**Hand-over after the customer visit**

The customer is a university atmospheric physics group that runs rain-enhancement trials in the Gulf. They want a small electric fixed-wing cloud seeding drone, together with the catapult that launches it. It flies into a cloud, measures it and releases electric charge, to learn whether droplets then merge. They will take four sets a year.

What they need:
- Positive charge from one side and negative from the other, at up to 5 kV, each switched separately in flight. Droplets, temperature, humidity, and charge at both wings are logged.
- Take-off mass 5 kg at most, where their permit ends. Rated payload 1.5 kg, counting instruments and their supply.
- 40 minutes of level flight at 15 m/s, and 355 W in the climb, on their own 22.2 V, 4,000 mAh packs (145 x 50 x 44 mm, 600 g). Instruments run from their 11.1 V packs (135 x 20 x 44 mm, 250 g).
- Room for their autopilot, 95 x 44 x 31 mm, and an 868 MHz radio link.
- Launch and landing on rough turf, in sun and wet air. It must leave the catapult at least 10 per cent above its stalling speed.
- Two people set it up by hand, with no single pull above 250 N. Firing takes two separate actions, both from outside the propeller's reach.
- A shot fired by mistake with no aircraft aboard must be stopped on the launcher. Renewing some parts afterwards is accepted.
- Whole set 15 kg at most, longest packed piece 1.7 m, wing span 2.4 m at most.

Cost: aim for 7,000 euros a set in parts and labour, without autopilot and instruments.

On our side, we are a three-person workshop for unmanned aircraft. Tooling made for this one product cannot be written off over four sets a year, and no job may need more than two people at once.

The designer's answer:

**Five kilograms, and where they go**

The permit fixes the mass, so I start with the wing. A straight-tailed aircraft needs a boom and tail surfaces, which add weight, packed length and something to break on turf. I choose a flying wing with a wide centre body. It spans 2.12 m and has about 0.8 m² of area. At 5 kg and a lift coefficient of 0.87 it stalls at √(2 x 49 / (1.225 x 0.8 x 0.87)) = 10.7 m/s.

Moulded bead foam would be the lightest skin, but four sets a year cannot pay for moulds, and the cost aim rules them out. I rout body, wings, elevons and winglets from block foam. Our block weighs 150 g a litre, about four times as much as moulded bead foam, so every half is hollowed from its joint face. This is the design's main sacrifice: my budget of 3.4 kg for the aircraft grows to just under 5 kg.

Foam does not carry the root bending. Two carbon tubes cross the body, 10 and 12 mm in diameter, and the wings slide onto them. In a 4 g gust each wing lifts about 66 N at 0.36 m from its root, which is 24 N m. Even if the 12 x 10 mm tube took all of it, that is 24,000 / 88 = 273 MPa, well within carbon tube. Plywood ribs at the joint are bolted together in pairs. A further 8 mm tube stiffens each outer wing.

**Pushing from behind**

A propeller in front would stir the air ahead of the sensors, so the motor sits in the tail. Open blades reach 165 mm from the shaft, while the belly skid reaches only about 70 mm below it, so a fixed propeller would strike the turf. I use a folding 13 x 8 inch one.

The motor takes 355 / 22.2 = 16 A in the climb. At 550 rpm/V that gives 0.28 N m; 40 A for a few seconds gives 0.7 N m. Level flight should take about 115 W, so 40 minutes use 77 Wh of the pack's 89 Wh. Each minute of climb costs three of level flight. The motor is screwed to an aluminium plate that spreads its heat, on a printed ASA mount. Air enters by two nose slots and leaves through the plate.

Each elevon sees about 198 Pa x 0.024 m² x 0.023 m = 0.11 N m at 18 m/s. The servo gives 0.2 N m continuously, and its 12 mm arm works a 21.6 mm lever, so 0.36 N m is available. Routed foam keeps no thin web for a hinge, so two polyester tapes, stuck together across a 1.5 mm gap, do that work.

**Charge out, readings in**

The emitters hang under the wings, 332 mm either side of the centre line, with their brushes facing aft. High voltage is made inside each box, so the wing leads carry no more than the full pack's 12.6 V. The charge sensors sit near the leading edges. The cloud sensor looks down from the nose, and temperature and humidity are read under a slotted guard on the back.

The packs are the heaviest load at launch: 0.85 kg x 91 m/s² = 77 N. I strap both to a plywood tray against a stop. The tray slides into the nose on a printed guide, and one thumb screw holds it.

**Getting it off the grass**

Nobody throws 5 kg at 12 m/s, and wheels need a runway. A winch or compressed air adds machinery to carry, so the catapult uses elastic cord on a 50 mm square aluminium rail, raised 20 degrees.

The carriage runs 1,803 mm. One cord would need a 630 N pull, so I use three of 210 N, hung on one at a time. They fall to 107 N each at the end, so over the run they give 475 N x 1.803 m = 857 J. If a quarter is lost and 42 J lifts the load, 601 J drives 6.9 kg of aircraft and carriage to 13.2 m/s. Half the run would need twice the force, 420 N a cord, beyond the hand limit. Each cord is 3.42 m long when slack, so it goes up the rail, round the head pulleys, back underneath and round a foot pulley to a pin inside the rail.

The aircraft rides on four steel pegs in open forks and slides out forwards. The two main pegs take 5 kg x 91 m/s² / 2 = 228 N each; I design for 235 N, and for twice that because the hook lets go suddenly. On the two 4 mm cheeks of each printed lug that is 470 / (2 x 4 x 5) = 12 MPa.

A plain pin drawn under 630 N would need about 250 N at a friction of 0.2. A hook bearing on a ball bearing should open at about 55 N. A separate safety pin blocks the carriage until it is pulled, and each has its own lanyard.

The recoil along the ground is 630 x cos 20° = 592 N. Two 12 mm stakes through the rail's foot are to take it, and a thinner one holds each leg. Firm turf should hold the pair to about 750 N; for wet turf a pull test must settle their length.

**Stopping a carriage with nothing on it**

With no aircraft aboard, nearly all the energy stays in the 1.9 kg carriage. With what the cords add during the stop, the buffer must take about 720 J, or 970 J if the cords lose nothing: 857, plus 127 in the stop, less 14 for lifting. At 75 per cent crush, polypropylene bead foam of this density averages about 2 MPa. A single pad 85 x 20 x 240 mm takes 392 cm³ x 0.75 x 2 = 588 J, which is too little. A higher pad would meet the cords, which pass 3 mm above it. So I add length: two pads in line, 360 and 240 mm long. Both are 60 x 20 mm, which leaves 1,132 mm² beside the groove for their key. Crushed by 75 per cent, the two take 679 cm³ x 0.75 x 2 = 1,019 J. The upper half of the rail is 1.6 m long to carry them. A dovetail key keeps them from buckling.

The peak is 5.2 MPa x 1,132 mm² = 5.9 kN, so the head is sized for 6 kN. At that force a pad 85 mm wide would see only 3.6 MPa and be crushed less, so neither pad is wider than the other. The four M5 screws of the buffer stop see 1,500 / 14.2 = 106 MPa in shear. The blow passes 23.5 mm above the head bolts, which are 32 mm apart, so each takes 5.3 kN. That is 178 MPa on the rail's two 2.5 mm walls.

**Making, building, packing**

Flat metal and plywood are laser-cut, small plastics mostly printed, and tubes, bearings and screws bought. The rail splits at a screwed spigot, once the cords are drawn out.

The body is fitted out and its motor leads laid before the halves are glued. The wings are finished separately, slid onto their tubes, bolted, and plugged in by hand under covers on the shoulders. In the field the stakes go in first. The slack carriage is then latched and pinned, the aircraft seated and armed, and the cords hung on. They come off the same way. Hands are near the propeller then, so the autopilot is set to keep the motor locked until it is freed by radio from the lanyards' ends. It is locked again from there before anyone goes back to take the cords off.

**Against the note**

- Charge and logging: both emitters switch separately and every sensor has its place; output to be tested.
- Take-off mass 5 kg: not shown. My sum leaves almost nothing to spare, less than the block's density may vary; to be weighed. The lighter block below gives room.
- Payload 1.5 kg: missed. Instruments and their pack take 0.65 kg, and the block foam uses up the rest. The block must be half as dense, which frees about 1.6 x 4/3 / 2 = 1.1 kg; its strength is to be tested.
- 40 minutes: in doubt. LiPo packs are usually drained by only four fifths, here 71 Wh, which at an estimated 115 W lasts 37 minutes without the energy of a climb. Level flight must take under 107 W, and less still to leave energy for the climb, or the customer be asked for a larger pack; to be tested. 355 W in the climb: met, 16 A on a 60 A controller.
- Packs, autopilot and radio: they fit.
- Leaving speed: 1.23 times stall, if the cords lose no more than a quarter; to be tested.
- Turf, sun and wet air: with a wing tip down the skid keeps lugs and emitters less than 10 mm off flat ground, so rough turf can strike them and the skid must be deeper. The nose slots let damp in, so the logger board, which also feeds the servos, is lacquered; to be tested. Sun is still open: PETG softens near 80 °C, so the printed lugs need a hot load test, or ASA.
- Hand pull: 210 N a cord by calculation, before friction in the pulleys; to be tested.
- Firing: met. One lanyard ends over a metre behind the propeller, the other 2 m beyond the left wing tip, because a wing passing closer could strike whoever pulls it.
- Empty shot: unproven. If the cords lose nothing it is 970 J against 1,019 J, but those 5 per cent rest on an estimated foam stress, and hot foam is softer. If they lose a quarter here too it is about 720 J. The foam data are static; the pads must be crushed hot, made denser if too weak, and proved with a dummy mass. It uses up both pads, may bend the cradle and drags the stakes, and loads the rollers to about their rating.
- Set mass: about 14 kg of the 15 by estimate, with cords and wiring, against a first budget of 11.5 kg with the lighter aircraft; the scales must confirm it.
- Packed length: met, 1.67 m for the upper half of the rail with its head, if the spigot stays in the lower half. Span: met, 2.12 m.
- Cost: not costed. Routed foam, laser-cut sheet and bought tube serve it, but parts and labour must be priced before release.
- Two people at most: glueing the body halves and setting up in the field have yet to be tried with two.

The controller's cut-off only keeps the pack from running flat, and does nothing against a short circuit in the main battery lead. So a 60 A fuse, above the launch's 40 A, is soldered into the positive lead of each flight pack, close to the pack. The packs are taken out to be charged.

**Not yet fit for release**

The lighter block foam is not in the model that follows. It holds up the release, because without it the payload is missed. So does the empty shot with a dummy mass, which comes before the first launch. The flight time, the skid, the lugs' strength in hot sun and the missing price hold it up too.

design.py (build123d, millimetres) builds the pieces and their assembly, and ends with product, the parts list, where each made piece names the folder of its shop programs. Its other words: bodies: what moves as one, the first standing still; joins: how the copies of a body hold; joints: a tree, each at 0 in the pose drawn; stops: copies that meet at the end of a range; loops: pins that close a linkage; springs: their two ends; cables: drawn only; order: each copy with the way it comes from, and how far; show: about six seconds of the product at work; slings: cloth or cord fast to two bodies; digs: goes into the ground; yearly: how many are made in a year; spec: the ratings, loads, sizes and flows of such a product; drives: what moves each axis; tools: tool points with their payload; harnesses: wires and cables with their ends, holds and runs, cut to length. Part 1 of 4:

FILE: design.py
"""Charge-emitting cloud seeding drone, a foam flying wing, cocked on its elastic catapult."""
import math
from functools import cache

from build123d import *


ADD, CUT, KEEP = Mode.ADD, Mode.SUBTRACT, Mode.INTERSECT
SIDES = (-1, 1)
HAND = {-1: "Left", 1: "Right"}


def sin(degrees):
    return math.sin(math.radians(degrees))


def cos(degrees):
    return math.cos(math.radians(degrees))


def tan(degrees):
    return math.tan(math.radians(degrees))


def grid(xs, ys):
    return [(x, y) for x in xs for y in ys]


def ring(d, count, start=0):
    return [(d / 2 * math.cos(a), d / 2 * math.sin(a)) for a in (math.radians(start + 360 * k / count) for k in range(count))]


# ---- Pose. Rail frame: y up the rail from its foot. Aircraft frame: nose at 0, y forward, z = 0 the chord plane.
RAIL_SLOPE, INCIDENCE = 20, 7.5
RAIL_SIDE, RAIL_WALL, RAIL_HALF, RAIL_END, CAP_T = 50, 2.5, 1380, 2980, 4  # the upper half is longer, for the buffer
RAIL_R = RAIL_SIDE / 2
NOSE_ON_RAIL = (0, 636, 443)
FOOT_HEIGHT = RAIL_R * cos(RAIL_SLOPE) + CAP_T * sin(RAIL_SLOPE)
RAIL = Pos(0, 0, FOOT_HEIGHT) * Rot(RAIL_SLOPE, 0, 0)
SEAT = Pos(NOSE_ON_RAIL) * Rot(INCIDENCE, 0, 0)
AIR = RAIL * SEAT

# ---- Skin. The aerofoil is a control polygon (share of chord, share of height), straight over its last third.
FOIL = [(0, 0), (0, 0.28), (0.05, 0.7), (0.15, 0.98), (0.3, 1.04), (0.42, 0.94), (0.56, 0.77), (0.66, 0.595), (0.8, 0.35), (0.9, 0.175), (1, 0)]
FOIL_CREST = 4
FOIL_TAIL = FOIL[-2][1] / (1 - FOIL[-2][0])
TOP_RISE, BELLY_RISE, EDGE = 0.062, 0.038, 1.5
ROOT_X, PLY = 200, 3
WING_X = ROOT_X + PLY
BODY_ROWS = [  # x, leading edge, trailing edge, height, depth, half thickness at the trailing edge
    (0, 1, -797, 91, 58, 38), (20, -2, -797, 89, 58, 32), (40, -8, -792, 85, 57, 9), (60, -20, -772, 78, 55, 2.5),
    (80, -40, -756, 69, 51, 1.5), (100, -74, -744, 57, 44, 1.5), (120, -126, -735, 45, 34, 1.5), (140, -180, -729, 37, 26, 1.5),
    (160, -212, -724, 33, 21, 1.5), (180, -229, -720, 31.5, 20, 1.5), (200, -241, -718, 31.5, 20, 1.5), (220, -253, -716, 31.5, 20, 1.5)]
TAIL_Y = -783
TIP_X, CANT = 1038, 7
WING_ROWS = [(WING_X, -243, -718), (440, -370, -740), (1045, -693, -895)]  # x, leading edge, trailing edge
WINGLET_ROWS = [(-9, -688, -893, 10), (19, -688, -895, 10), (47, -726, -908, 9), (75, -762, -920, 8), (103, -802, -932, 7), (131, -892, -944, 4)]  # z, edges, thickness
(KINK_X, KINK_LEAD, KINK_TRAIL), (END_X, END_LEAD, END_TRAIL) = WING_ROWS[1:]
LEAD_SWEEP = math.degrees(math.atan2(KINK_LEAD - END_LEAD, END_X - KINK_X))
TRAIL_SWEEP = math.degrees(math.atan2(KINK_TRAIL - END_TRAIL, END_X - KINK_X))

# ---- Elevons and their linkage. Hinge frame: x outboard along the hinge, y forward.
ELEVON_X, ELEVON_CHORD, ELEVON_GAP, ELEVON_BEVEL, ELEVON_THROW = (510, 1022), 46, 1.5, 28, 20
TOP_SLOPE, BELLY_SLOPE = (rise * FOIL_TAIL / cos(TRAIL_SWEEP) for rise in (TOP_RISE, BELLY_RISE))
HINGE_Z = EDGE + TOP_SLOPE * ELEVON_CHORD
HINGE_LENGTH = (ELEVON_X[1] - ELEVON_X[0]) / cos(TRAIL_SWEEP)
HINGE = Pos(ELEVON_X[0], KINK_TRAIL - (ELEVON_X[0] - KINK_X) * tan(TRAIL_SWEEP) + ELEVON_CHORD / cos(TRAIL_SWEEP)) * Rot(0, 0, -TRAIL_SWEEP)
ELEVON_TOP = Pos(0, 0, HINGE_Z) * Rot(math.degrees(math.atan(TOP_SLOPE)), 0, 0)
TAPE_FORE, TAPE_AFT, TAPE_DOWN, TAPE_T = 14, 18, 7, 0.05
LINK_X, LINK_Z, SERVO_Y, SERVO_ARM = 150, -15, 70, 12
SERVO_CASE = (30, 32, 12)  # along the shaft, long, thick
SERVO_Z = LINK_Z + SERVO_ARM
SERVO_LUGS, SERVO_LUG_T, FRAME_T = [(-28, 12), (-9, 12), (-18, -28)], 2, 5  # from the output
SERVO_FRAME, SERVO_BOLT, SERVO_SPOT = (-36, 8, -32, 26), (-19, 21), 14  # the frame's edges, its bolt, and the level of the bolt's head on top of the wing
SERVO_AT, SERVO_ROOF = HINGE * Pos(LINK_X, SERVO_Y), SERVO_Z + SERVO_CASE[2] / 2
SERVO_THROW = 42
HORN_PEGS, HORN_SEAT = [(0, -12), (0, -24)], -5.5
CLEVIS_REACH, CLEVIS_LENGTH = 11, 20

# ---- Inside the foam
JOINERS = [(-355, 10, 295), (-510, 12, 540)]  # y, diameter, half length; they lie on the chord plane
SPAR_ENDS, SPAR_D = ((425, -562), (990, -742)), 8
SLIDING = 0.2
LEAD_Y, GROOVE_W, GROOVE_DEPTH = -540, 11, 9
TRUNK_WAY = [(96, -376), (96, -345), (66, -322)]
WING_PLUG, CROSSING_X = (122, -462, 9), 262  # the socket in the shoulder, and where the wing's leads pass under the rear joiner
SENSOR_WAY = [(534, -475), (562, -492), (562, -528), (550, LEAD_Y)]
SERVO_WAY = [(388, LEAD_Y), (402, -556), (402, -582), (600, -661), (640, -671)]
COVER_EDGE = [(190, -266), (440, -392), (1002, -684), (1002, -818), (692, -716), (702, -658), (637, -640), (616, -712), (376, -650),
              (376, -566), (288, -566), (288, -636), (190, -636)]
NOSE_FLOOR, PACK_FLOOR, MAIN_FLOOR, ESC_FLOOR, REAR_FLOOR, BAY_ROOF = -15, -22, -22, -27, -12, 35
PACK_BAY, MAIN_BAY = (42, -27, -290), (72, -274, -498)  # half width, front, rear
# Both packs are strapped to their tray on the bench. It slides down its guide into the nose, and one thumb screw in the hatchway holds it.
TRAY_NOSE, TRAY_SLOPE, TRAY_HALF, TRAY_LENGTH, TRAY_TAIL, THUMB_Y = (-33, -20), 8, 39.5, 152, (12, 240), -230
TRAY = Pos(0, *TRAY_NOSE) * Rot(-TRAY_SLOPE, 0, 0)
STRAP_Y, STRAP_W = (-45, -115), 20
PACK_STOP_H, TENON_W, POST_GUSSET = 5, 22, 45
BATTERY_PLUG = (50, -268, 2)
UPPER_HOLLOWS = [  # inner, outer, front, rear, floor
    (0, 62, -30, -100, 24), (0, 48, -50, -124, 48), (0, 78, -76, -196, 41), (0, 42, -80, -210, 64), (0, 74, -104, -214, 55), (0, 58, -118, -276, 67),
    (0, 40, -152, -276, 78), (0, 90, -68, -188, 23), (86, 138, -240, -344, 30), (86, 114, -240, -344, 43), (116, 192, -270, -344, 19),
    (86, 215, -366, -496, 21), (86, 124, -366, -458, 31), (80, 192, -522, -582, 12), (78, 156, -560, -630, 8), (72, 192, -600, -658, 4),
    (70, 104, -574, -652, 11), (0, 74, -646, -700, 9)]
LOWER_HOLLOWS = [
    (0, 32, -60, -135, -37), (48, 100, -160, -230, -33), (0, 100, -204, -256, -38), (0, 32, -100, -176, -45),
    (0, 52, -192, -256, -49), (0, 56, -280, -454, -38), (0, 52, -280, -368, -45), (0, 66, -330, -492, -32), (0, 17, -345, -488, -44),
    (0, 18, -602, -726, -31), (76, 126, -204, -308, -22), (76, 100, -204, -308, -38), (110, 192, -274, -350, -11), (110, 192, -360, -444, -14),
    (54, 106, -516, -618, -11), (84, 186, -548, -640, -4), (78, 104, -392, -444, -27), (78, 100, -392, -496, -22)]
HATCH_HOLLOWS = [(0, 66, -246, -456, 52), (0, 52, -242, -280, 76), (0, 28, -364, -522, 58), (0, 66, -430, -552, 36), (0, 40, -430, -596, 40),
                 (0, 20, -500, -634, 47), (0, 50, -530, -630, 28), (0, 75, -312, -448, 47), (0, 74, -250, -280, 62)]
WING_HOLLOWS = [  # inner and outer x, front edge at each, rear edge at each, roof in the wing, floor in the cover
    (209, 300, -286, -331, -345, -345, 19, -11), (209, 322, -365, -365, -499, -499, 21, -13), (209, 322, -365, -392, -455, -455, 24, -14),
    (327, 460, -347, -413, -499, -499, 15, -9), (327, 440, -385, -437, -499, -499, 20, -12), (573, 700, -471, -536, -600, -641, 12, -7),
    (573, 700, -501, -562, -584, -641, 15, -9), (705, 840, -538, -607, -642, -685, 10, -6), (705, 840, -565, -630, -642, -685, 13, -8),
    (845, 994, -612, -688, -687, -734, 9, -5), (209, 282, -557, -557, -630, -630, 8, -5), (382, 604, -588, -675, -644, -702, 6, -4),
    (456, 567, -549, -549, -564, -599, 14, -8), (707, 840, -661, -703, -712, -757, 7, -4), (845, 994, -705, -752, -759, -808, 6, -3)]
COVER_HOLLOWS = [(238, 420, -522, -552, -10), (CROSSING_X - 12, CROSSING_X + 16, -484, -540, -10), (426, 567, -522, -545, -10), (466, 567, -472, -499, -9), (466, 515, -445, -490, -9)]  # inner, outer, front, rear, floor
TUNNEL_R, TUNNEL_Y, DUCT = 25, -735, (33, 11)
HATCH_EDGE, LEDGE_Z, LEDGE_W = [(82, -236, 36), (82, -480, 60), (56, -640, 26)], 18, 14
MAGNETS, MAGNET, MAGNET_SEAT_D = grid((-75, 75), (-300, -460)), (10, 3), 10.2
RIB_BOLTS = [(-420, -27), (-620, -16)]
CLOUD_AT = (-70, -135)
PITOT_AT, PITOT, PITOT_CASE = (56, -76, -3), (6, 120), (16, 26, 10)  # the probe's root; its diameter and length; its sensor
FLIGHT_PACK, SYSTEMS_PACK, PACK_REAR = (50, 145, 44), (20, 135, 44), -149
FLIGHT_PACK_X, SYSTEMS_PACK_X = 10, -25
PACKS_HALF = (FLIGHT_PACK[0] + SYSTEMS_PACK[0]) / 2
LOGGER, LOGGER_Y, LOGGER_HOLES, POST_H = (100, 68), -313, grid((-45, 45), (-29, 29)), 6
AUTOPILOT_Y, PAD_T = -440, 3
MODEM_AT, RECEIVER_AT, POWER_MODULE_AT, ESC_AT = (-49, -410), (-47, -474), (52, -420), (0, -560)
PCB = 1.6

# ---- Fittings on the skin
MAST_AT, MAST_LEAN, MAST_LENGTH = (-95, -214, 48), 10, 172
GUARD_AT, SEAT_D = (97, -222, 48), 26
INLET = (10, 44, 9)  # the two slots in the nose: inner and outer x, height
SEAM, SEAM_CORNER, SEAM_D, SEAM_DEPTH = [(140, -192), (140, -336), (194, -336)], 18, 2, 0.7  # round the panel at the front of each shoulder
SWITCH_AT, SWITCH = (-112, -389, 40), (12, 14, 16)  # diameter and length behind its bezel, the bezel
SHOULDER, SHOULDER_RIM = (106, 158, -430, -496), 5  # the cover over each wing's plug: inner, outer, front, rear
GRIP, GRIP_FLOOR = (7, -243, -273, 96), 85  # on the hatch: half width, front, rear, top
SKID_NOSE, SKID_SLOPE, SKID_W, SKID_L, SOLE_T = (-170, -60), 1.1, 36, 470, 0.5
SKID = Pos(0, *SKID_NOSE) * Rot(SKID_SLOPE, 0, 0)
FAIRING_EDGE, FAIRING_FLOOR = [(52, -285, 36), (14, -462, 11)], 62
GPS_Y, GPS_FLOOR = -335, 58
CORD_PLATE, CORD_HOOK = (48, -505, -625), (44, -565)
CORD_EYES = [(-355, 37), (-510, 29)]
PATCH_X, PATCH_SIZE, SENSOR_BACK = 525, (150, 138), 48
PATCH = Pos(PATCH_X, KINK_LEAD - (PATCH_X - KINK_X) * tan(LEAD_SWEEP)) * Rot(0, 0, -LEAD_SWEEP)
SENSOR_FLOOR, SENSOR_CASE, SENSOR_BOARD_Z = 1, (56, 36, 24), 4
SENSOR = PATCH * Pos(0, -SENSOR_BACK)
SENSOR_BOARD, SENSOR_HOLES, ELECTRODES = (50, 30), [(-20, 10), (20, -10), (-20, -10), (20, 10)], [(-8, 0), (8, 0)]
ELECTRODE_PIN, ELECTRODE_STEM, ELECTRODE_HEAD = (3, 2), (4, 20), (10, 5, 4)  # diameter, length, crown
SEAL_FLANGE, SEAL_NECK, SEAL_GRIP = (14, 1.6), (8, 5), 0.08  # diameter, length; interference
EMITTER, EMITTER_AT, EMITTER_SCREWS = (40, 130, 40), (332, -637, -2), grid((-29, 29), (58, -58))
EMITTER_SPOTS = {58: 16, -58: 4}  # the level of the washer on top of the wing, front and rear
BUSH_D, BUSH_FLANGE = 6, (18, 1.5)  # every bolt through the foam bears on a glued bush
EMITTER_BOARD, METER_BOARD, EMITTER_BOARD_Z = (34, 90, 16), (34, 28, -45), -33  # width, length, middle along the case
EMITTER_HOLES, METER_HOLES = grid((-13, 13), (57, 19)), grid((-13, 13), [-55])
EMITTER_PLUG_Y, BRUSH_Z, LID_T, CASE_WALL, EAR_T = 54, -17, 1.5, 1.2, 4
GASKET_T, GASKET_SQUEEZE, LIGHT_X = 1.5, 0.5, 8
INSULATOR_FLANGE, INSULATOR_CONE, INSULATOR_RELIEF, INSULATOR_THREAD = (14, 3), (8, 10), (6.2, 2.5), 10
CLOUD_BOARD, CLOUD_HOLES, CLOUD_BOARD_Z = (50, 34), grid((-20, 20), (-12, 12)), 12
AIR_BOARD = (16, 30)

# ---- Propeller drive. Shaft frame: z aft from the motor's face, x along the yoke.
MOTOR_Y, MOTOR_D, MOTOR_L, SHAFT_D = -799, 43, 46, 5
MOTOR_SCREWS = ring(25, 4, 45)  # the 25 mm circle of M3 screws of a 35-size outrunner
MOUNT_D, MOUNT_T, PLATE_SCREWS, OUTLETS, OUTLET_D = 76, 2.5, ring(60, 4, 45), ring(50, 2), 18
SHAFT = Pos(0, MOTOR_Y, 0) * Rot(90, 0, 0)
YOKE_TURN, BLADE_FOLDS = -50, (15, 45)
PROP_D, PROP_PITCH, BLADE_ROOT, SPINNER_D = 330, 203, 8, 38
CONE = [(5.5, 8), (4, 16)]  # the collet's taper as (radius, z)
COLLET_END, BACKPLATE_Z = 40, (9, 18)
YOKE, YOKE_Z, BLADE_SLOT, PIVOT_X, PIVOT_Z = (56, 13, 10), 17, BLADE_ROOT + 0.25, 23, 23
YOKE_TOP, STOP_T, ROOT_R = YOKE_Z + YOKE[2], 1, 4
BLADE_ROWS = [(42, 15, 5), (56, 23, 4), (76, 28, 3.2), (100, 27, 2.6), (125, 22, 2), (148, 15, 1.5), (PROP_D / 2, 5, 1)]  # radius, chord, thickness

# ---- Launcher, as (y, z) in the rail frame
PLATE_T, RAIL_PLAY = 4, 0.4
OVERTRAVEL = 2
SPIGOT = (44.45, 6.35, 170)  # 1 3/4 x 1/4 inch square tube
SPIGOT_SCREWS, SCREW_LINE, ANCHOR = (-70, -25, 25, 70), -10, (760, -7)
PULLEYS = [(3020, 30), (3020, -92), (125, -32)]
PULLEY_R, PULLEY_RIM, PULLEY_W, PULLEY_SEAT = 22, 26, 11, 21.92
CORD_D, CORD_PITCH, CORD_PULL = 8, 12, 210  # three cords side by side; newtons in each when cocked
CORD_X = (-CORD_PITCH, 0, CORD_PITCH)
RAIL_WINDOWS = [(19, 94, 160), (16, ANCHOR[0] - 45, ANCHOR[0] + 25)]  # underneath, for the rear pulleys and the cords' eyes: half width, from, to
FOOT_BOLTS, HEAD_BOLTS, HEAD_Y = [(40, 0), (140, 13)], [(2938, 12), (2970, 12)], 2928
STAKES, STAKE, LEG_STAKE = grid((-14, 14), [22]), (12, 150), (6, 150)  # two take the recoil at the rail's foot, and a thin one holds each leg down
STAKE_PLAY, STAKE_TIP = 0.2, 1
FOOT_REACH, FOOT_T, FERRULE_H = 30, 3, 24
LANYARD_D, LANYARD_HOLE, LANYARD_Y = 3, 9, 39
BEARING_W = 7
HEAD_BLOCK, CARRIAGE_BLOCK = (25, 20, (6, 19), (-7, 7)), (32, 12, (14, 26), (-9, 9))  # long, high, screws in the ends, screws through the face
HEAD_BLOCK_AT = (2970, -40)
LEG_D, LEG_WALL, LEG_LENGTH, LEG_SPLAY, LEG_X, FERRULE_R = 16, 1.5, 1075, 20, 92, 11
SOCKET, SOCKET_BOLTS, LEG_PLATE_T = (25, 55), (14, 41), 6
LEG_Y = HEAD_BLOCK_AT[0] + SOCKET[0] / 2
LEG_Z = (FERRULE_R - FOOT_HEIGHT - LEG_Y * sin(RAIL_SLOPE)) / cos(RAIL_SLOPE) + LEG_LENGTH * cos(LEG_SPLAY)
GUIDE, GUIDE_Z, GUIDE_SCREWS = (40, 22, 6), 11, (-11, 11)
CARRIAGE_R, CARRIAGE_FRONT = RAIL_R + RAIL_PLAY + GUIDE[2], 550
ROLLER_Y, ROLLER_Z, ROLLER_X = (245, 455), RAIL_R + 9.55, 18.5
ARM_Y, ARM_Z, ARM_D, ARM_WALL, ARM_X, ARM_HEIGHT, ARM_BEND, ARM_LEAN = (190, 500), 38, 16, 3, 140, 286, 40, 12
ARM_BOLTS, STAY_T, STAY_W, BOOM_W = (60, 274), 4, 14, 20
LOCK_PIN, PIN_D, LOCK_ROLLER = (159, 40), 10, (22, 6)  # the hook bears on a 6900 bearing
BOLLARD_WAIST, BOLLARD_HEAD = (14, 15), (24, 3)  # diameter, height
SAFETY_PIN, SAFETY_D = (290, 8), 6
TRIGGER_AT, TRIGGER_T, TRIGGER_THROW, TRIGGER_TAIL, SPRING_Y = (105, 40), 5, 14, 80, 65
TRIGGER_UNDER = (TRIGGER_TAIL * sin(TRIGGER_THROW) + RAIL_R - TRIGGER_AT[1]) / cos(TRIGGER_THROW)  # pressed, the tail meets the rail
TRIGGER_EYE, HOOK_DEPTH, HOOK_RAKE, TRIGGER_PLAY = (8 - TRIGGER_TAIL, 12), 5, 3, 1
BUFFER, BUFFER_H = (60, 240), 20  # wide, long, high: it lies on the rail, under the cords
BUFFER_NOSE, STRIKER_T, BUFFER_PLATE_T = (60, 360), 5, 6  # the buffer's front pad, wide and long, and the plates at the pads' ends
BUFFER_STOP, BUFFER_STOP_AT, STOP_PROUD = (30, BUFFER_H, (8, 22), ()), (2960, RAIL_R + 10.5), 0.5  # its face stands proud of the cheeks
BUFFER_PLATE_Y = (BUFFER_STOP_AT[0] - BUFFER_PLATE_T - BUFFER[1], BUFFER_STOP_AT[0])  # their faces toward the head
BUFFER_Y = BUFFER_PLATE_Y[0] - BUFFER_PLATE_T - BUFFER_NOSE[1] - STRIKER_T
DOVETAIL, BUFFER_KEY = (20, 4.3), (18, BUFFER_STOP_AT[0] - BUFFER_Y - 1, 4)  # the 45 degree groove, wide and deep; its key, wide, long and high
KEY_SCREWS, KEY_SCREW, KEY_PILOT = range(18, BUFFER_KEY[1], 116), (2.9, 9.5, 5.5), 2.3  # along the key; diameter, length, head
KEY_SINK = KEY_SCREW[2] + 0.5
STROKE = BUFFER_Y - (ARM_Y[1] + ARM_D / 2 + CARRIAGE_BLOCK[0])
# Both pairs of pegs hang so low that the trailing edge passes 7 above the forks, and the tail lugs pass inside the main forks
LAUNCH_LUG = (ARM_X + (ARM_D + STAY_T) / 2, -495, -11, 80, 37)  # x, y, seat, length, drop to the peg
TAIL_LUG = (ARM_X - (ARM_D + STAY_T) / 2, -670, -3, 36, 22)
LUG_W, PEG_D, PEG_L = 24, 5, 14


# ---- Sketches and features
def rect(x0, x1, y0, y1, r=0):
    with BuildSketch() as s:
        with Locations(((x0 + x1) / 2, (y0 + y1) / 2)):
            RectangleRounded(abs(x1 - x0), abs(y1 - y0), r) if r else Rectangle(abs(x1 - x0), abs(y1 - y0))
    return s.sketch


def outline(points, r=0):
    """A polygon with its corners rounded to r, or to a corner's own third number."""
    turning = sum(a[0] * b[1] - a[1] * b[0] for a, b in zip(points, [*points[1:], points[0]]))
    with BuildSketch() as s:
        Polygon(*[p[:2] for p in points[::1 if turning > 0 else -1]], align=None)
        for p in points:
            if radius := (p[2] if len(p) > 2 else r):
                fillet(s.vertices().sort_by_distance((*p[:2], 0))[0], radius)
    return s.sketch


def both_sides(half):
    return [*half, *[(-p[0], *p[1:]) for p in half[::-1]]]


def discs(d, *centres):
    with BuildSketch() as s:
        with Locations(*(centres or [(0, 0)])):
            Circle(d / 2)
    return s.sketch


def slot(a, b, width):
    with BuildSketch() as s:
        with Locations(((a[0] + b[0]) / 2, (a[1] + b[1]) / 2)):
            SlotCenterToCenter(math.dist(a, b), width, rotation=math.degrees(math.atan2(b[1] - a[1], b[0] - a[0])))
    return s.sketch


def extrude_z(sketch, z0, z1, mode=ADD):
    extrude(Plane.XY.offset(z0) * sketch, z1 - z0, dir=(0, 0, 1), mode=mode)


def extrude_x(sketch, x0, x1, mode=ADD):
    """The sketch is drawn in (y, z)."""
    extrude(Plane.YZ.offset(x0) * sketch, x1 - x0, dir=(1, 0, 0), mode=mode)


def extrude_y(sketch, y0, y1, mode=ADD):
    """The sketch is drawn in (x, z)."""
    extrude(Plane.XZ.offset(-y0) * sketch, y1 - y0, dir=(0, 1, 0), mode=mode)


def revolve_z(profile, mode=ADD):
    """The profile is a list of (radius, z)."""
    revolve(Plane.XZ * outline(profile), Axis.Z, mode=mode)


def handed(shape, side):
    """The right-hand shape, or its mirror image for the left."""
    return shape if side > 0 else shape.mirror(Plane.YZ)


def sided(place, side):
    """The right-hand place, or the one that mirrors it on the left."""
    plane = Plane(place)
    flip = lambda v: (side * v.X, v.Y, v.Z)
    return Plane(flip(plane.origin), flip(plane.x_dir * side), flip(plane.z_dir)).location


def point(frame, *xyz):
    return tuple((frame * Pos(*xyz)).position)


def foil_curve(x, lead, trail, height, edge):
    poles = [(x, lead + s * (trail - lead), (height - edge) * f + edge * (f if k < FOIL_CREST else 1)) for k, (s, f) in enumerate(FOIL)]
    spans = len(poles) - 3
    return Edge.make_bspline(poles, [0] * 3 + list(range(spans + 1)) + [spans] * 3, 3)


def half_section(x, lead, trail, height, edge):
    heel = (x, trail, 0)
    return Wire([foil_curve(x, lead, trail, height, edge), Edge.make_line((x, trail, edge), heel), Edge.make_line(heel, (x, lead, 0))])


def wing_section(x, lead, trail):
    chord = lead - trail
    return Wire([foil_curve(x, lead, trail, TOP_RISE * chord + EDGE, EDGE), Edge.make_line((x, trail, EDGE), (x, trail, -EDGE)),
                 foil_curve(x, lead, trail, -BELLY_RISE * chord - EDGE, -EDGE)])


def faired(rows, steps):
    """Close rows on the cubic B-spline whose control rows are given, so that the loft has no waves."""
    rows = [[2 * a - b for a, b in zip(*rows[:2])], *rows, [2 * b - a for a, b in zip(*rows[-2:])]]
    out = []
    for n in range((len(rows) - 3) * steps + 1):
        k = min(n // steps, len(rows) - 4)
        t = n / steps - k
        weights = ((1 - t) ** 3, 3 * t ** 3 - 6 * t * t + 4, -3 * t ** 3 + 3 * t * t + 3 * t + 1, t ** 3)
        out.append([sum(w * v for w, v in zip(weights, column)) / 6 for column in zip(*rows[k:k + 4])])
    return out


@cache
def body_skin(way):
    """The centre body above (1) or below (-1) the chord plane, between its root ribs."""
    rows = faired([(-x, *rest) for x, *rest in BODY_ROWS[:0:-1]] + BODY_ROWS, 3)
    lofted = Solid.make_loft([half_section(x, lead, trail, top if way > 0 else -depth, way * (edge + 0.5)) for x, lead, trail, top, depth, edge in rows])
    with BuildPart() as skin:
        add(Pos(0, 0, -0.5 * way) * lofted)
        extrude_z(rect(PLY - ROOT_X, ROOT_X - PLY, TAIL_Y, 10), 0, 100 * way, KEEP)
    return skin.part.solid()


@cache
def wing_skin():
    return Solid.make_loft([wing_section(*row) for row in WING_ROWS], ruled=True)


@cache
def winglet_skin():
    """Lying on its flat inboard face, its height along -x."""
    return Solid.make_loft([half_section(-z, lead, trail, thick, 2.5) for z, lead, trail, thick in faired(WINGLET_ROWS, 3)])


def groove(way, width=GROOVE_W):
    first, *others = (slot(a, b, width) for a, b in zip(way, way[1:]))
    return first + others


def bay(half_width, front, rear, inset=0):
    return rect(inset - half_width, half_width - inset, rear + inset, front - inset, 12 - inset)


def hatch_plan(inset=0):
    with BuildSketch() as s:
        add(outline(both_sides(HATCH_EDGE)))
        if inset:
            offset(amount=-inset)
    return s.sketch


def fairing_plan(inset=0):
    with BuildSketch() as s:
        add(outline(both_sides(FAIRING_EDGE)))
        if inset:
            offset(amount=-inset)
    return s.sketch


def grip_plan(gap=0):
    half, front, rear, _ = GRIP
    return slot((0, front - half), (0, rear + half), 2 * (half + gap))


def shoulder_plan(inset=0):
    inner, outer, front, rear = SHOULDER
    return rect(inner + inset, outer - inset, front - inset, rear + inset, 11 - inset)


def pair(inner, outer, front, rear, r=10.5):
    """A rounded patch on each side, or one across the middle."""
    return rect(inner, outer, front, rear, r) + rect(-inner, -outer, front, rear, r) if inner else rect(-outer, outer, front, rear, r)


def hollows(rows):
    return [("hollow", pair(*plan), floor) for *plan, floor in rows]


def wing_hollows(way):
    return [("hollow", outline([(a, front_a), (b, front_b), (b, rear_b), (a, rear_a)], 5.5), roof if way > 0 else floor)
            for a, b, front_a, front_b, rear_a, rear_b, roof, floor in WING_HOLLOWS]


def cover_hollows():
    return wing_hollows(-1) + [("hollow", rect(*plan, 5.5), floor) for *plan, floor in COVER_HOLLOWS]


def rear_bay():
    return outline(both_sides([(52, -470, 12), (52, -580, 12), (31, -700, 12), (31, -725, 12)]))


def motor_tunnel():
    with BuildPart() as tunnel:
        with BuildSketch():
            add(slot((0, TUNNEL_Y), (0, TAIL_Y - 5), 2 * TUNNEL_R) & rect(0, 50, TAIL_Y - 4, 0))
        revolve(axis=Axis.Y)
    return tunnel.part


def lower_body_pockets():
    """(name, plan, floor) cut from the joint face, and cut from outside"""
    (cloud_x, cloud_y), (pitot_x, pitot_y, pitot_z), w = CLOUD_AT, PITOT_AT, LUG_W / 2 + SLIDING
    inside = [("cooling duct", rect(-DUCT[0], DUCT[0], TAIL_Y - 15, -700, 12), -DUCT[1]),
              ("rear bay", rear_bay(), REAR_FLOOR),
              ("cross ribs", pair(0, 56, -165, -230), REAR_FLOOR), ("cross ribs", pair(0, 70, -236, -300), MAIN_FLOOR),
              ("nose bays", pair(30, 102, -111, -198), NOSE_FLOOR),
              ("main bay", bay(*MAIN_BAY), MAIN_FLOOR),
              ("battery bay", bay(*PACK_BAY), PACK_FLOOR),
              ("speed controller bay", pair(0, 38, -480, -596), ESC_FLOOR),
              ("way out for the motor", pair(0, 24, -570, -744), -23),
              *hollows(LOWER_HOLLOWS),
              ("pitot groove", slot((pitot_x, 0), (pitot_x, pitot_y - 5), PITOT[0] + SLIDING), pitot_z - PITOT[0] / 2),
              ("airspeed sensor bay", rect(pitot_x - 11, pitot_x + 11, pitot_y + 4, -140, 6), pitot_z - PITOT_CASE[2] / 2),
              ("lead grooves", groove(TRUNK_WAY) + groove([(-x, y) for x, y in TRUNK_WAY]), -GROOVE_DEPTH),
              ("cloud sensor well", rect(cloud_x - 17, cloud_x + 17, cloud_y - 11, cloud_y + 11, 10.5), -58)]
    outside = [("lug seats", pair(x - w, x + w, y + length / 2 + SLIDING, y - length / 2 - SLIDING, 6), z) for x, y, z, length, _ in (LAUNCH_LUG, TAIL_LUG)]
    return inside, outside


def upper_body_pockets():
    seats = (MAST_AT[:2], GUARD_AT[:2])
    inside = [("cooling duct", rect(-DUCT[0], DUCT[0], TAIL_Y - 15, -700, 12), DUCT[1]),
              ("cooling air inlets", pair(*INLET[:2], 14, -50), INLET[2]),
              *[("joiner channel", rect(-215, 215, y - (d + SLIDING) / 2, y + (d + SLIDING) / 2), d + SLIDING) for y, d, _ in JOINERS],
              ("rear bay", rear_bay(), 12),
              ("way out for the motor", pair(0, 24, -600, -744), 28), ("way out for the motor", pair(0, 31, -600, -670), 34),
              *hollows(UPPER_HOLLOWS),
              ("nose bays", pair(0, 102, -111, -215), 29),
              ("battery bay", bay(*PACK_BAY), BAY_ROOF),
              ("lead bay", pair(0, 110, -198, -238), BAY_ROOF), ("lead bay", pair(0, 66, -210, -280), LEDGE_Z + 1),
              ("way for the switch lead", rect(-100, -56, -430, -454, 10.5), 10),
              ("hatch opening", hatch_plan(LEDGE_W), LEDGE_Z + 1)]
    outside = [("hatch ledge", hatch_plan(), LEDGE_Z),
               ("mast and guard seats", discs(SEAT_D + 2 * SLIDING, *seats), MAST_AT[2]),
               ("lead holes", discs(20.5, *seats), BAY_ROOF - 1),
               ("switch seat", discs(SWITCH[2] + 2 * SLIDING, SWITCH_AT[:2]), SWITCH_AT[2]), ("switch hole", discs(SWITCH[0] + SLIDING, SWITCH_AT[:2]), 28),
               ("hand holes over the wing plugs", shoulder_plan(SHOULDER_RIM) + handed(shoulder_plan(SHOULDER_RIM), -1), 18)]
    return inside, outside


def hatch_pockets():
    inside = hollows(HATCH_HOLLOWS)
    outside = [("fairing seat", fairing_plan(), FAIRING_FLOOR),
               ("grip seat", grip_plan(SLIDING), GRIP_FLOOR),
               ("receiver seat", discs(51, (0, GPS_Y)), GPS_FLOOR),
               ("lead hole", slot((0, GPS_Y - 32), (0, GPS_Y - 52), 21), 43)]
    return inside, outside


def wing_bolts():
    """(x, y, level of the bush's top) in the right wing: the emitter's four, then the servo frame's."""
    x, y, _ = EMITTER_AT
    return [(x + u, y + v, EMITTER_SPOTS[v]) for u, v in EMITTER_SCREWS] + [point(SERVO_AT, *SERVO_BOLT, SERVO_SPOT)]


def servo_plan(gap=0):
    inner, outer, rear, front = SERVO_FRAME
    return rect(inner - gap, outer + gap, rear - gap, front + gap, 5.5)


def wing_pockets():
    """(name, plan, floor) cut from below, and cut from above, in the right wing."""
    x, y, z = EMITTER_AT
    leads = groove([*SENSOR_WAY, (CROSSING_X, LEAD_Y)]) + groove(SERVO_WAY) + groove([(x - 14, LEAD_Y), (x, LEAD_Y - 14), (x, y + EMITTER_PLUG_Y - 2)])
    below = [("emitter seat", rect(x - 37, x + 37, y - 67, y + 67, 5.5), z),
             ("cover seat", outline(COVER_EDGE, 6), 0),
             ("servo pocket", SERVO_AT * servo_plan(SLIDING), SERVO_ROOF),
             ("hollow", rect(x - 18, x + 18, y - 30, y + 40, 5.5), 4),
             ("lead grooves", leads, GROOVE_DEPTH),
             ("spar channel", slot(*SPAR_ENDS, SPAR_D + 0.1), SPAR_D + 0.1),
             *[("joiner channel", slot((190, at), (reach - 0.9, at), d + SLIDING), d + SLIDING) for at, d, reach in JOINERS],
             *wing_hollows(1)]
    above = [("sensor pocket", SENSOR * rect(-30, 46, -19, 19, 5.5), SENSOR_FLOOR),
             *[("bush seat", discs(BUSH_FLANGE[0] + 2 * SLIDING, (u, v)), level) for u, v, level in wing_bolts()]]
    return below, above


def elevon_bay():
    inner, outer = point(HINGE, 0, 0), point(HINGE, HINGE_LENGTH, 0)
    return outline([(*inner[:2], 3), (*outer[:2], 3), (outer[0], outer[1] - 65), (inner[0], inner[1] - 65)])


def cut_pockets(from_below, from_above):
    for _, plan, floor in from_below:
        extrude_z(plan, -100, floor, CUT)
    for _, plan, floor in from_above:
        extrude_z(plan, floor, 100, CUT)


@cache
def make_lower_body():
    inside, outside = lower_body_pockets()
    with BuildPart() as body:
        add(body_skin(-1))
        cut_pockets(outside, inside)
        add(motor_tunnel(), mode=CUT)
    return body.part


SEAM_STATIONS = [k / 30 for k in range(31)]


@cache
def seam_line(side):
    """The axis of the half-round seam, just above the skin."""
    plan = FilletPolyline(*[(side * x, y) for x, y in SEAM], radius=SEAM_CORNER).wire()
    spots = [body_skin(1).find_intersection_points(Axis(plan @ t + (0, 0, 100), (0, 0, -1)))[0][0] for t in SEAM_STATIONS]
    return Edge.make_spline([spot + (0, 0, SEAM_D / 2 - SEAM_DEPTH) for spot in spots])


def seam_sections(line):
    return [Plane(line @ t, (line % t).cross(Vector(0, 0, 1)).cross(line % t), line % t) * discs(SEAM_D) for t in SEAM_STATIONS]


@cache
def make_upper_body():
    seams = [seam_sections(seam_line(side)) for side in SIDES]
    with BuildPart() as body:
        add(body_skin(1))
        cut_pockets(*upper_body_pockets())
        add(motor_tunnel(), mode=CUT)
        extrude_z(discs(MAGNET_SEAT_D, *MAGNETS), LEDGE_Z - MAGNET[1], LEDGE_Z, CUT)
        for seam in seams:
            loft(seam, mode=CUT)
    return body.part


@cache
def make_hatch():
    with BuildPart() as hatch:
        add(body_skin(1))
        extrude_z(hatch_plan(0.5), LEDGE_Z, 100, KEEP)
        cut_pockets(*hatch_pockets())
        extrude_z(discs(MAGNET_SEAT_D, *MAGNETS), LEDGE_Z, LEDGE_Z + MAGNET[1], CUT)
    return hatch.part


WINGLET = Pos(TIP_X, 0, 0) * Rot(0, 90 + CANT, 0)


@cache
def make_right_wing():
    with BuildPart() as wing:
        add(wing_skin())
        split(bisect_by=Plane(WINGLET), keep=Keep.BOTTOM)
        extrude_z(elevon_bay(), -20, 20, CUT)
        cut_pockets(*wing_pockets())
        extrude_z(discs(BUSH_D + SLIDING, *[at[:2] for at in wing_bolts()]), -20, 30, CUT)
    return wing.part


@cache
def make_left_wing():
    return mirror(make_right_wing(), Plane.YZ)


def cover_plan():
    with BuildSketch() as s:
        add(outline(COVER_EDGE, 6))
        offset(amount=-SLIDING)
        add(rect(WING_X + SLIDING, END_X, END_TRAIL, 0), mode=KEEP)
    return s.sketch


@cache
def make_right_spar_cover():
    with BuildPart() as cover:
        add(wing_skin())
        extrude_z(cover_plan(), -30, 0, KEEP)
        cut_pockets([], cover_hollows())
    return cover.part


@cache
def make_left_spar_cover():
    return mirror(make_right_spar_cover(), Plane.YZ)


def hinge_strip(fore, aft):
    """A strip along the hinge whose ends run with the airflow."""
    ends = lambda y: [(x - y * tan(TRAIL_SWEEP), y) for x in (4, HINGE_LENGTH - 4)]
    return outline(ends(fore) + ends(aft)[::-1])


def horn_seat():
    return rect(LINK_X - 9, LINK_X + 9, -30, 4, 3)


@cache
def make_right_elevon():
    """Its top lies in z = 0; the nose is bevelled underneath so that it can go down."""
    depth = 2 * EDGE + (TOP_SLOPE + BELLY_SLOPE) * (ELEVON_CHORD - 6)
    with BuildPart() as elevon:
        extrude_x(outline([(-ELEVON_GAP, 0), (-ELEVON_CHORD, 0), (-ELEVON_CHORD, -2 * EDGE), (-ELEVON_GAP - depth * tan(ELEVON_BEVEL), -depth)]), 0, HINGE_LENGTH + 20)
        extrude_z(hinge_strip(5, -ELEVON_CHORD - 5), -20, 5, KEEP)
        extrude_z(horn_seat(), -20, HORN_SEAT, CUT)
        extrude_z(Pos(LINK_X, 0) * discs(3, *HORN_PEGS), -20, -1.5, CUT)
    return elevon.part


@cache
def make_left_elevon():
    return mirror(make_right_elevon(), Plane.YZ)


@cache
def make_hinge_tape():
    # Two tapes, stuck together in the gap, are the hinge: routed foam keeps no web
    with BuildPart() as tape:
        extrude_z(hinge_strip(TAPE_FORE, -TAPE_AFT), -TAPE_T / 2, TAPE_T / 2)
    return tape.part


@cache
def make_inner_tape():
    """Up the wing's rear face, across the gap and down the elevon's bevel, so that neither side can peel"""
    def fold(inset):
        return [(-inset - TAPE_DOWN * TOP_SLOPE, -TAPE_DOWN), (-inset, -inset), (inset - ELEVON_GAP, -inset), (inset - ELEVON_GAP - TAPE_DOWN * tan(ELEVON_BEVEL), -TAPE_DOWN)]
    with BuildPart() as tape:
        extrude_x(outline(fold(0.02) + fold(0.02 + TAPE_T)[::-1]), 10 - HINGE_LENGTH / 2, HINGE_LENGTH / 2 - 10)
    return tape.part


def skid_plan():
    return slot((0, -SKID_W / 2), (0, SKID_W / 2 - SKID_L), SKID_W)


@cache
def make_skid():
    """The aircraft lands on it: lugs and emitters stay clear even with a wing tip on the ground"""
    with BuildPart() as skid:
        extrude_z(skid_plan(), 0, 40)
        add(SKID.inverse() * body_skin(-1), mode=CUT)
    return skid.part


@cache
def make_skid_sole():
    return plate(skid_plan(), SOLE_T)


@cache
def make_right_winglet():
    with BuildPart() as winglet:
        add(Pos(0, 0, -0.3) * winglet_skin())
        split(bisect_by=Plane.XY, keep=Keep.TOP)
    return winglet.part


@cache
def make_left_winglet():
    return mirror(make_right_winglet(), Plane.YZ)


# ---- Airframe fittings
def rib_plan():
    with BuildSketch() as s:
        add(Plane.YZ.to_local_coords(Face(wing_section(0, *WING_ROWS[0][1:]))))
        add(rect(WING_ROWS[0][2] + 1, 0, -50, 50), mode=KEEP)
    return s.sketch


@cache
def make_wing_rib():
    with BuildPart() as rib:
        extrude_z(rib_plan(), 0, PLY)
        for y, z in RIB_BOLTS:  # ears under the wing
            extrude_z(slot((y, z), (y, -2), 16), 0, PLY)
        extrude_z(discs(4.2, *RIB_BOLTS), 0, PLY, CUT)
        for front, rear, z, width in ((-282, -328, 4, 24), (-384, -478, 5, 30), (-536, -590, 3, 16)):  # the wing's plug passes the middle one
            extrude_z(slot((front, z), (rear, z), width), 0, PLY, CUT)
        for y, d, _ in JOINERS:
            extrude_z(discs(d + SLIDING, (y, (d + SLIDING) / 2)), 0, PLY, CUT)
    return rib.part


@cache
def make_body_rib():
    with BuildPart() as rib:
        add(make_wing_rib())
        for y, z in CORD_EYES:
            extrude_z(slot((y, z), (y, z - 8), 10), 0, PLY)
        extrude_z(discs(4, *CORD_EYES), 0, PLY, CUT)
    return rib.part


def lug(length, drop):
    w, l = LUG_W / 2, length / 2
    with BuildPart() as part:
        extrude_z(rect(-w, w, -l, l, 6), -2.5, 0)
        for side in SIDES:
            extrude_x(outline([(-0.55 * l, -2), (0.55 * l, -2), (5, -drop - 6, 5), (-5, -drop - 6, 5)]), side * 3, side * PEG_L / 2)
        extrude_x(discs(PEG_D + 0.2, (0, -drop)), -w, w, CUT)
    return part.part


@cache
def make_launch_lug():
    return lug(*LAUNCH_LUG[3:])


@cache
def make_tail_lug():
    return lug(*TAIL_LUG[3:])


@cache
def make_battery_tray():
    half, length = TRAY_TAIL
    plan = outline(both_sides([(TRAY_HALF - 8, 0), (TRAY_HALF, -14), (TRAY_HALF, -TRAY_LENGTH), (half, -TRAY_LENGTH - 12), (half, -length)]), 5)
    plan -= [pair(PACKS_HALF - 0.2, TRAY_HALF + 5, y + STRAP_W / 2 + 1, y - STRAP_W / 2 - 1, 1) for y in STRAP_Y]
    plan -= rect(*board_edges(TENON_W + 2 * SLIDING, PLY + 2 * SLIDING, PACK_REAR - PLY / 2))
    return plate(plan, PLY, (26, grid((-17, 17), (-24, -80, -134))), (4.3, [(0, THUMB_Y)]))


@cache
def make_battery_stop():
    """Tenoned into the tray behind both packs, under their leads, so that the launch cannot drive them out of the straps"""
    tenon = TENON_W / 2
    return plate(outline(both_sides([(PACKS_HALF, PLY + PACK_STOP_H, 2), (PACKS_HALF, PLY), (tenon, PLY), (tenon, 1), (tenon - 1, 0)])), PLY)


INSERT = (5, 6)  # outside diameter and length of an M4 heat-set insert


@cache
def make_tray_guide():
    """Two sloping rails, a keel that braces the post for the thumb screw, and the holder of the flight pack's XT60 plug"""
    on = lambda y, z: point(TRAY, 0, y, z)[1:]
    (plug_x, plug_y, plug_z), floor, fence = BATTERY_PLUG, PACK_FLOOR, TRAY_HALF + 0.3
    front, rear, post = -10, -TRAY_LENGTH, on(THUMB_Y, 0)[0]
    with BuildPart() as guide:
        for side in SIDES:
            web = outline([(on(front, 0)[0], floor), on(front, 5), on(rear, 5), (on(rear, 0)[0], floor)])
            extrude_x(web - outline([(-100, floor + 3), on(rear + 10, -5), (-174, floor + 3)]), side * fence, side * (fence + 1.5))
            extrude_x(rect(-179, plug_y - 3, floor, floor + 10), side * fence, side * (fence + 1.5))
            extrude_x(outline([on(front - 1, -1.5), on(front - 1, 0), on(rear, 0), on(rear, -1.5)]), side * (fence - 2.8), side * (fence + 1))
            extrude_x(outline([on(front - 1, PLY + 0.3), on(front - 1, 5), on(-134, 5), on(-128, PLY + 0.3)]), side * (fence - 2.8), side * (fence + 1))
        for y in (-52, -180):
            extrude_z(rect(-fence - 1, fence + 1, y + 4, y - 4), floor, floor + 1.2)
        extrude_z(rect(-20, plug_x + 11, post + 3, plug_y - 4), floor, floor + 1.2)
        extrude_x(outline([(-50, floor), (-50, floor + 1), (-150, floor + 15), (post + POST_GUSSET, floor + 15), on(THUMB_Y + 4, -2), (post, floor)]), -1.2, 1.2)
        extrude_x(outline([(-70, floor + 2), (-70, floor + 4), (-150, floor + 15), (post, floor + 15), (post, floor + 13), (-150, floor + 13)]), -6, 6)
        extrude_z(rect(-9, 9, -52, post), floor, floor + 1.2)
        extrude_y(outline(both_sides([(fence + 1, floor), (fence + 1, floor + 6), (6, floor + 15)])), -181, -179)
        extrude_y(rect(-fence - 1.5, plug_x, floor, floor + 10), plug_y - 3, plug_y)
        extrude_x(outline([(post + 5, floor), on(THUMB_Y + 5, 0), on(THUMB_Y - 5, 0), (post - 3, floor)]), -5, 5)
        extrude(TRAY * discs(INSERT[0], (0, THUMB_Y)), -INSERT[1] - 2, mode=CUT)
        extrude_y(rect(plug_x - 11, plug_x + 11, floor, plug_z + 7), plug_y - 3, plug_y)
        extrude_y(Pos(plug_x, plug_z) * rect(-7.9, 7.9, -3.6, 3.6), plug_y - 4, plug_y + 1, CUT)  # snaps into the plug's finger recesses
    return guide.part


@cache
def make_plug_bracket():
    """A panel-mount Micro-Fit 2 x 6 housing snaps into its window"""
    with BuildPart() as bracket:
        extrude_z(rect(-14, 12, -16, 16, 3), 0, 1.2)
        extrude_x(rect(-14, 14, 0, WING_PLUG[2] + 9), -1.6, 0)
        extrude_x(Pos(0, WING_PLUG[2]) * (rect(-9.7, 9.7, -3.7, 3.7) + rect(-2.5, 2.5, 0, 5.5)), -2, 1, CUT)
        for side in SIDES:
            extrude_y(outline([(-12, 1), (-1, 1), (-1, WING_PLUG[2] + 6)]), side * 12.8, side * 14)
    return bracket.part


@cache
def make_right_plug_cover():
    """Its skirt is pushed into the hand hole, and a hatch cord runs over it."""
    with BuildPart() as skirt:
        extrude_z(shoulder_plan(SHOULDER_RIM - 0.1) - shoulder_plan(SHOULDER_RIM + 0.7), 10, 70)
        add(Pos(0, 0, -4) * body_skin(1), mode=CUT)
    with BuildPart() as cover:
        extrude_z(shoulder_plan(), 10, 60)
        add(Pos(0, 0, 0.1) * body_skin(1), mode=CUT)
        add(skirt.part)
        add(Pos(0, 0, 1) * body_skin(1), mode=KEEP)
    return cover.part


@cache
def make_left_plug_cover():
    return mirror(make_right_plug_cover(), Plane.YZ)


@cache
def make_hatch_grip():
    _, front, rear, top = GRIP
    with BuildPart() as grip:
        extrude_z(grip_plan(), GRIP_FLOOR, GRIP_FLOOR + 2)
        extrude_x(outline([(front - 2, GRIP_FLOOR + 1), (front - 10, top, 4), (rear + 3, top, 3), (rear + 2, GRIP_FLOOR + 1)]), -1.5, 1.5)
    return grip.part


def bush(length):
    with BuildPart() as part:
        extrude_z(discs(BUSH_FLANGE[0]), -BUSH_FLANGE[1], 0)
        extrude_z(discs(BUSH_D), -length, 0)
        extrude_z(discs(3.3), -length, 0, CUT)
    return part.part


@cache
def make_front_bush():
    return bush(max(EMITTER_SPOTS.values()) - EMITTER_AT[2])


@cache
def make_rear_bush():
    return bush(min(EMITTER_SPOTS.values()) - EMITTER_AT[2])

@cache
def make_servo_bush():
    return bush(SERVO_SPOT - SERVO_ROOF)


@cache
def make_servo_frame():
    """Fills the servo's pocket; it is open on the side of the lead"""
    plan = servo_plan() - rect(-40, -2.8, 7.8 - SERVO_CASE[1], 8.2) - rect(-4, 3.5, -13, 13, 1)
    return plate(plan, FRAME_T, (1.6, SERVO_LUGS), (3.2, [SERVO_BOLT]))


@cache
def make_avionics_tray():
    with BuildPart() as tray:
        extrude_z(bay(*MAIN_BAY, 0.5), 0, PLY)
        extrude_z(Pos(0, LOGGER_Y) * discs(5.1, *LOGGER_HOLES), 0, PLY, CUT)
        for window in ((-58, 58, LOGGER_Y - 21, LOGGER_Y + 21), (-58, 44, -380, -351), (-11, 11, -476, -404), (28, 62, -476, -446)):
            extrude_z(rect(*window, 8), 0, PLY, CUT)
    return tray.part


@cache
def make_board_post():
    with BuildPart() as post:
        revolve_z([(0.9, POST_H), (3, POST_H), (4, 0), (2.5, 0), (2.5, 0.2 - PLY), (0.9, 0.2 - PLY)])
    return post.part


@cache
def make_damping_pad():
    with BuildPart() as pad:
        extrude_z(rect(-20, 20, -45, 45, 4), 0, PAD_T)
    return pad.part


@cache
def make_receiver_fairing():
    with BuildPart() as room:
        add(Pos(0, 0, 0.4) * body_skin(1))
        extrude_z(fairing_plan(1.2), FAIRING_FLOOR - 1, 110, KEEP)
    with BuildPart() as fairing:
        add(Pos(0, 0, 1.3) * body_skin(1))
        extrude_z(fairing_plan(SLIDING), FAIRING_FLOOR, 110, KEEP)
        add(room.part, mode=CUT)
    return fairing.part


HOOK_Z = 52


@cache
def make_cord_plate():
    half, front, rear = CORD_PLATE
    hooks = [(side * CORD_HOOK[0], CORD_HOOK[1]) for side in SIDES]
    with BuildPart() as plate:
        add(Pos(0, 0, 1.4) * body_skin(1))
        extrude_z(outline(both_sides([(half + 4, front), (half - 2, rear)]), 14), 10, 110, KEEP)
        extrude_z(discs(6, *hooks), 20, HOOK_Z + 3)
        extrude_z(discs(10, *hooks), HOOK_Z + 3, HOOK_Z + 5)
        add(Pos(0, 0, 0.1) * body_skin(1), mode=CUT)
    return plate.part


@cache
def make_right_sensor_cover():
    w, l, _ = SENSOR_CASE
    with BuildPart() as cover:
        add(Pos(0, 0, 0.9) * wing_skin())
        extrude_z(PATCH * rect(-PATCH_SIZE[0] / 2, PATCH_SIZE[0] / 2, -PATCH_SIZE[1], -5, 3), 2, 50, KEEP)
        add(Pos(0, 0, 0.1) * wing_skin(), mode=CUT)
        extrude_z(SENSOR * rect(-w / 2 - 0.3, w / 2 + 0.3, -l / 2 - 0.3, l / 2 + 0.3, 4), 0, 50, CUT)
    return cover.part


@cache
def make_left_sensor_cover():
    return mirror(make_right_sensor_cover(), Plane.YZ)


MAST_SOCKET_H = 12


@cache
def make_mast_socket():
    with BuildPart() as socket:  # takes an SMA bulkhead jack
        revolve_z([(SEAT_D / 2, 0), (SEAT_D / 2, 6), (8, MAST_SOCKET_H), (3.25, MAST_SOCKET_H), (3.25, MAST_SOCKET_H - 3), (7, MAST_SOCKET_H - 3), (9, 0)])
    return socket.part


@cache
def make_air_sensor_guard():
    with BuildPart() as guard:
        revolve_z([(SEAT_D / 2, 0), (SEAT_D / 2, 40, 5), (0, 40), (0, 38), (11, 38, 3), (11, 6), (7, 2), (7, 0)])
        for turn in range(0, 180, 45):  # air slots
            extrude_z(Rot(0, 0, turn) * rect(-20, 20, -1.5, 1.5), 21, 33, CUT)
        extrude_z(rect(-AIR_BOARD[0] / 2 - 0.1, AIR_BOARD[0] / 2 + 0.1, -0.1, PCB + 0.1), 0, 8, CUT)
    return guard.part


# ---- Instruments
def board_edges(width, length, middle=0):
    return -width / 2, width / 2, middle - length / 2, middle + length / 2


def bare_board(size, holes):
    with BuildPart() as board:
        extrude_z(rect(*board_edges(*size)), 0, PCB)
        if holes:
            extrude_z(discs(2.4, *holes), 0, PCB, CUT)
    return board.part


@cache
def make_logger_board():
    return bare_board(LOGGER, LOGGER_HOLES)


@cache
def make_emitter_board():
    """With the positive module, for the left wing."""
    return bare_board(EMITTER_BOARD, EMITTER_HOLES)


@cache
def make_negative_emitter_board():
    return bare_board(EMITTER_BOARD, EMITTER_HOLES)


@cache
def make_meter_board():
    return bare_board(METER_BOARD, METER_HOLES)


@cache
def make_cloud_board():
    return bare_board(CLOUD_BOARD, CLOUD_HOLES)


@cache
def make_air_board():
    return bare_board(AIR_BOARD, [])


@cache
def make_charge_board():
    with BuildPart() as board:
        add(bare_board(SENSOR_BOARD, SENSOR_HOLES))
        extrude_z(discs(3.1, *ELECTRODES), 0, PCB, CUT)
    return board.part


@cache
def make_electrode():
    with BuildPart() as electrode:
        extrude_z(discs(ELECTRODE_PIN[0]), -ELECTRODE_PIN[1], 0)
        extrude_z(discs(ELECTRODE_STEM[0]), 0, ELECTRODE_STEM[1])
        extrude_z(discs(ELECTRODE_HEAD[0]), ELECTRODE_STEM[1], ELECTRODE_STEM[1] + ELECTRODE_HEAD[1])
        fillet(electrode.edges().sort_by(Axis.Z)[-1], ELECTRODE_HEAD[2])
    return electrode.part


@cache
def make_electrode_seal():
    """Insulates the electrode, and shuts the case against water."""
    with BuildPart() as seal:
        extrude_z(discs(SEAL_FLANGE[0]), 0, SEAL_FLANGE[1])
        extrude_z(discs(SEAL_NECK[0] + SEAL_GRIP), -SEAL_NECK[1], 0)
        chamfer(seal.edges().sort_by(Axis.Z)[0], 0.5)
        extrude_z(discs(ELECTRODE_STEM[0] - SEAL_GRIP), -SEAL_NECK[1], SEAL_FLANGE[1], CUT)
    return seal.part


@cache
def make_charge_sensor_case():
    """Screened inside with nickel paint, which the board's screw pads earth."""
    w, l, h = SENSOR_CASE[0] / 2, SENSOR_CASE[1] / 2, SENSOR_CASE[2]
    with BuildPart() as case:
        extrude_z(rect(-w, w, -l, l, 4), 0, h)
        chamfer(case.edges().group_by(Axis.Z)[-1], 0.6)
        extrude_z(rect(1.2 - w, w - 1.2, 1.2 - l, l - 1.2, 2.8), 0, h - 1.2, CUT)
        extrude_z(discs(5, *SENSOR_HOLES), SENSOR_BOARD_Z + PCB, h - 1)
        extrude_z(discs(1.8, *SENSOR_HOLES), 0, SENSOR_BOARD_Z + 8, CUT)
        extrude_z(discs(SEAL_NECK[0], *ELECTRODES), 0, h, CUT)
        extrude_x(rect(-6, 6, 0, 12), w - 2, w, CUT)
    return case.part


@cache
def make_cloud_sensor_case():
    w, l = CLOUD_BOARD[0] / 2 + 2, CLOUD_BOARD[1] / 2 + 2
    with BuildPart() as case:
        extrude_z(rect(-w, w, -l, l, 3), 0, CLOUD_BOARD_Z + 2)
        extrude_z(rect(1.4 - w, w - 1.4, 1.4 - l, l - 1.4, 1), 1.2, 20, CUT)
        extrude_z(discs(5, *CLOUD_HOLES), 0, CLOUD_BOARD_Z)
        extrude_z(discs(1.8, *CLOUD_HOLES), CLOUD_BOARD_Z - 7, 20, CUT)
        extrude_z(slot((-6, 0), (6, 0), 20), 0, 2, CUT)
        extrude_z(rect(-4.2, 4.2, -12, 12), 0, 1.2)
        extrude_z(rect(-4.2, 4.2, -5.5, 5.5, 1), 0, CLOUD_BOARD_Z - 2)
        extrude_z(rect(-3, 3, -4.3, 4.3), 0, CLOUD_BOARD_Z, CUT)
        extrude_y(rect(-7, 7, 5, 20), -l, 2 - l, CUT)
    return case.part


@cache
def make_emitter_case():
    w, l, h = EMITTER[0] / 2, EMITTER[1] / 2, EMITTER[2]
    with BuildPart() as case:
        extrude_z(rect(-w, w, -l, l, 5), -h, GASKET_SQUEEZE - GASKET_T - LID_T)
        chamfer(case.edges().group_by(Axis.Z)[0], 3)
        with BuildPart(mode=CUT) as room:
            extrude_z(rect(CASE_WALL - w, w - CASE_WALL, CASE_WALL - l, l - CASE_WALL, 3.4), CASE_WALL - h, 0)
            chamfer(room.edges().group_by(Axis.Z)[0], 2.4)
        for x, y in EMITTER_SCREWS:
            side = math.copysign(1, x)
            extrude_z(rect(side * (w + 0.2), x + side * 5, y - 5, y + 5, 1), -LID_T - EAR_T, -LID_T)
            extrude_y(outline([(side * (w - 1), -LID_T - GASKET_T), (side * (w + 4), -LID_T - GASKET_T), (side * (w + 4), -LID_T - EAR_T), (side * (w - 1), -14)]), y - 4, y + 4)
        extrude_z(discs(3.4, *EMITTER_SCREWS), -h, 0, CUT)
        extrude_z(discs(5, *EMITTER_HOLES, *METER_HOLES), 1 - h, EMITTER_BOARD_Z)
        extrude_z(discs(1.8, *EMITTER_HOLES, *METER_HOLES), 1.4 - h, EMITTER_BOARD_Z, CUT)
        extrude_z(discs(4, (-15, -16)), 1 - h, EMITTER_BOARD_Z)  # a rest under the high-voltage module
        extrude_y(discs(8.2, (0, BRUSH_Z)), -l, 3 - l, CUT)
    return case.part


@cache
def make_emitter_lid():
    w, l = EMITTER[0] / 2, EMITTER[1] / 2
    with BuildPart() as lid:
        extrude_z(outline(both_sides([(w + 15, l), (w + 15, l - 14), (w, l - 20), (w, 20 - l), (w + 15, 14 - l), (w + 15, -l)]), 4), -LID_T, 0)
        extrude_z(discs(3.4, *EMITTER_SCREWS), -LID_T, 0, CUT)
        extrude_z(rect(-6, 6, EMITTER_PLUG_Y - 5, EMITTER_PLUG_Y + 7, 2), -LID_T, 0, CUT)
    return lid.part


@cache
def make_emitter_gasket():
    """Closed-cell foam stuck under the whole lid, squeezed by a third; it closes round the lead."""
    return plate(rect(*board_edges(*EMITTER[:2]), 5), GASKET_T, (4, [(0, EMITTER_PLUG_Y + 1)]))


@cache
def make_brush_insulator():
    (flange_d, flange), (tip_d, tip), (relief_d, relief), end = INSULATOR_FLANGE, INSULATOR_CONE, INSULATOR_RELIEF, -INSULATOR_THREAD
    with BuildPart() as insulator:  # M8 behind the flange
        revolve_z([(1.5, end), (3.2, end), (4, end + 0.8), (4, -relief), (relief_d / 2, -relief), (relief_d / 2, 0),
                   (flange_d / 2, 0), (flange_d / 2, flange), (tip_d / 2, tip), (1.5, tip)])
    return insulator.part


# ---- Elevon linkage
HORN_EYE = point(ELEVON_TOP.inverse(), 0, 0, LINK_Z)[1:]
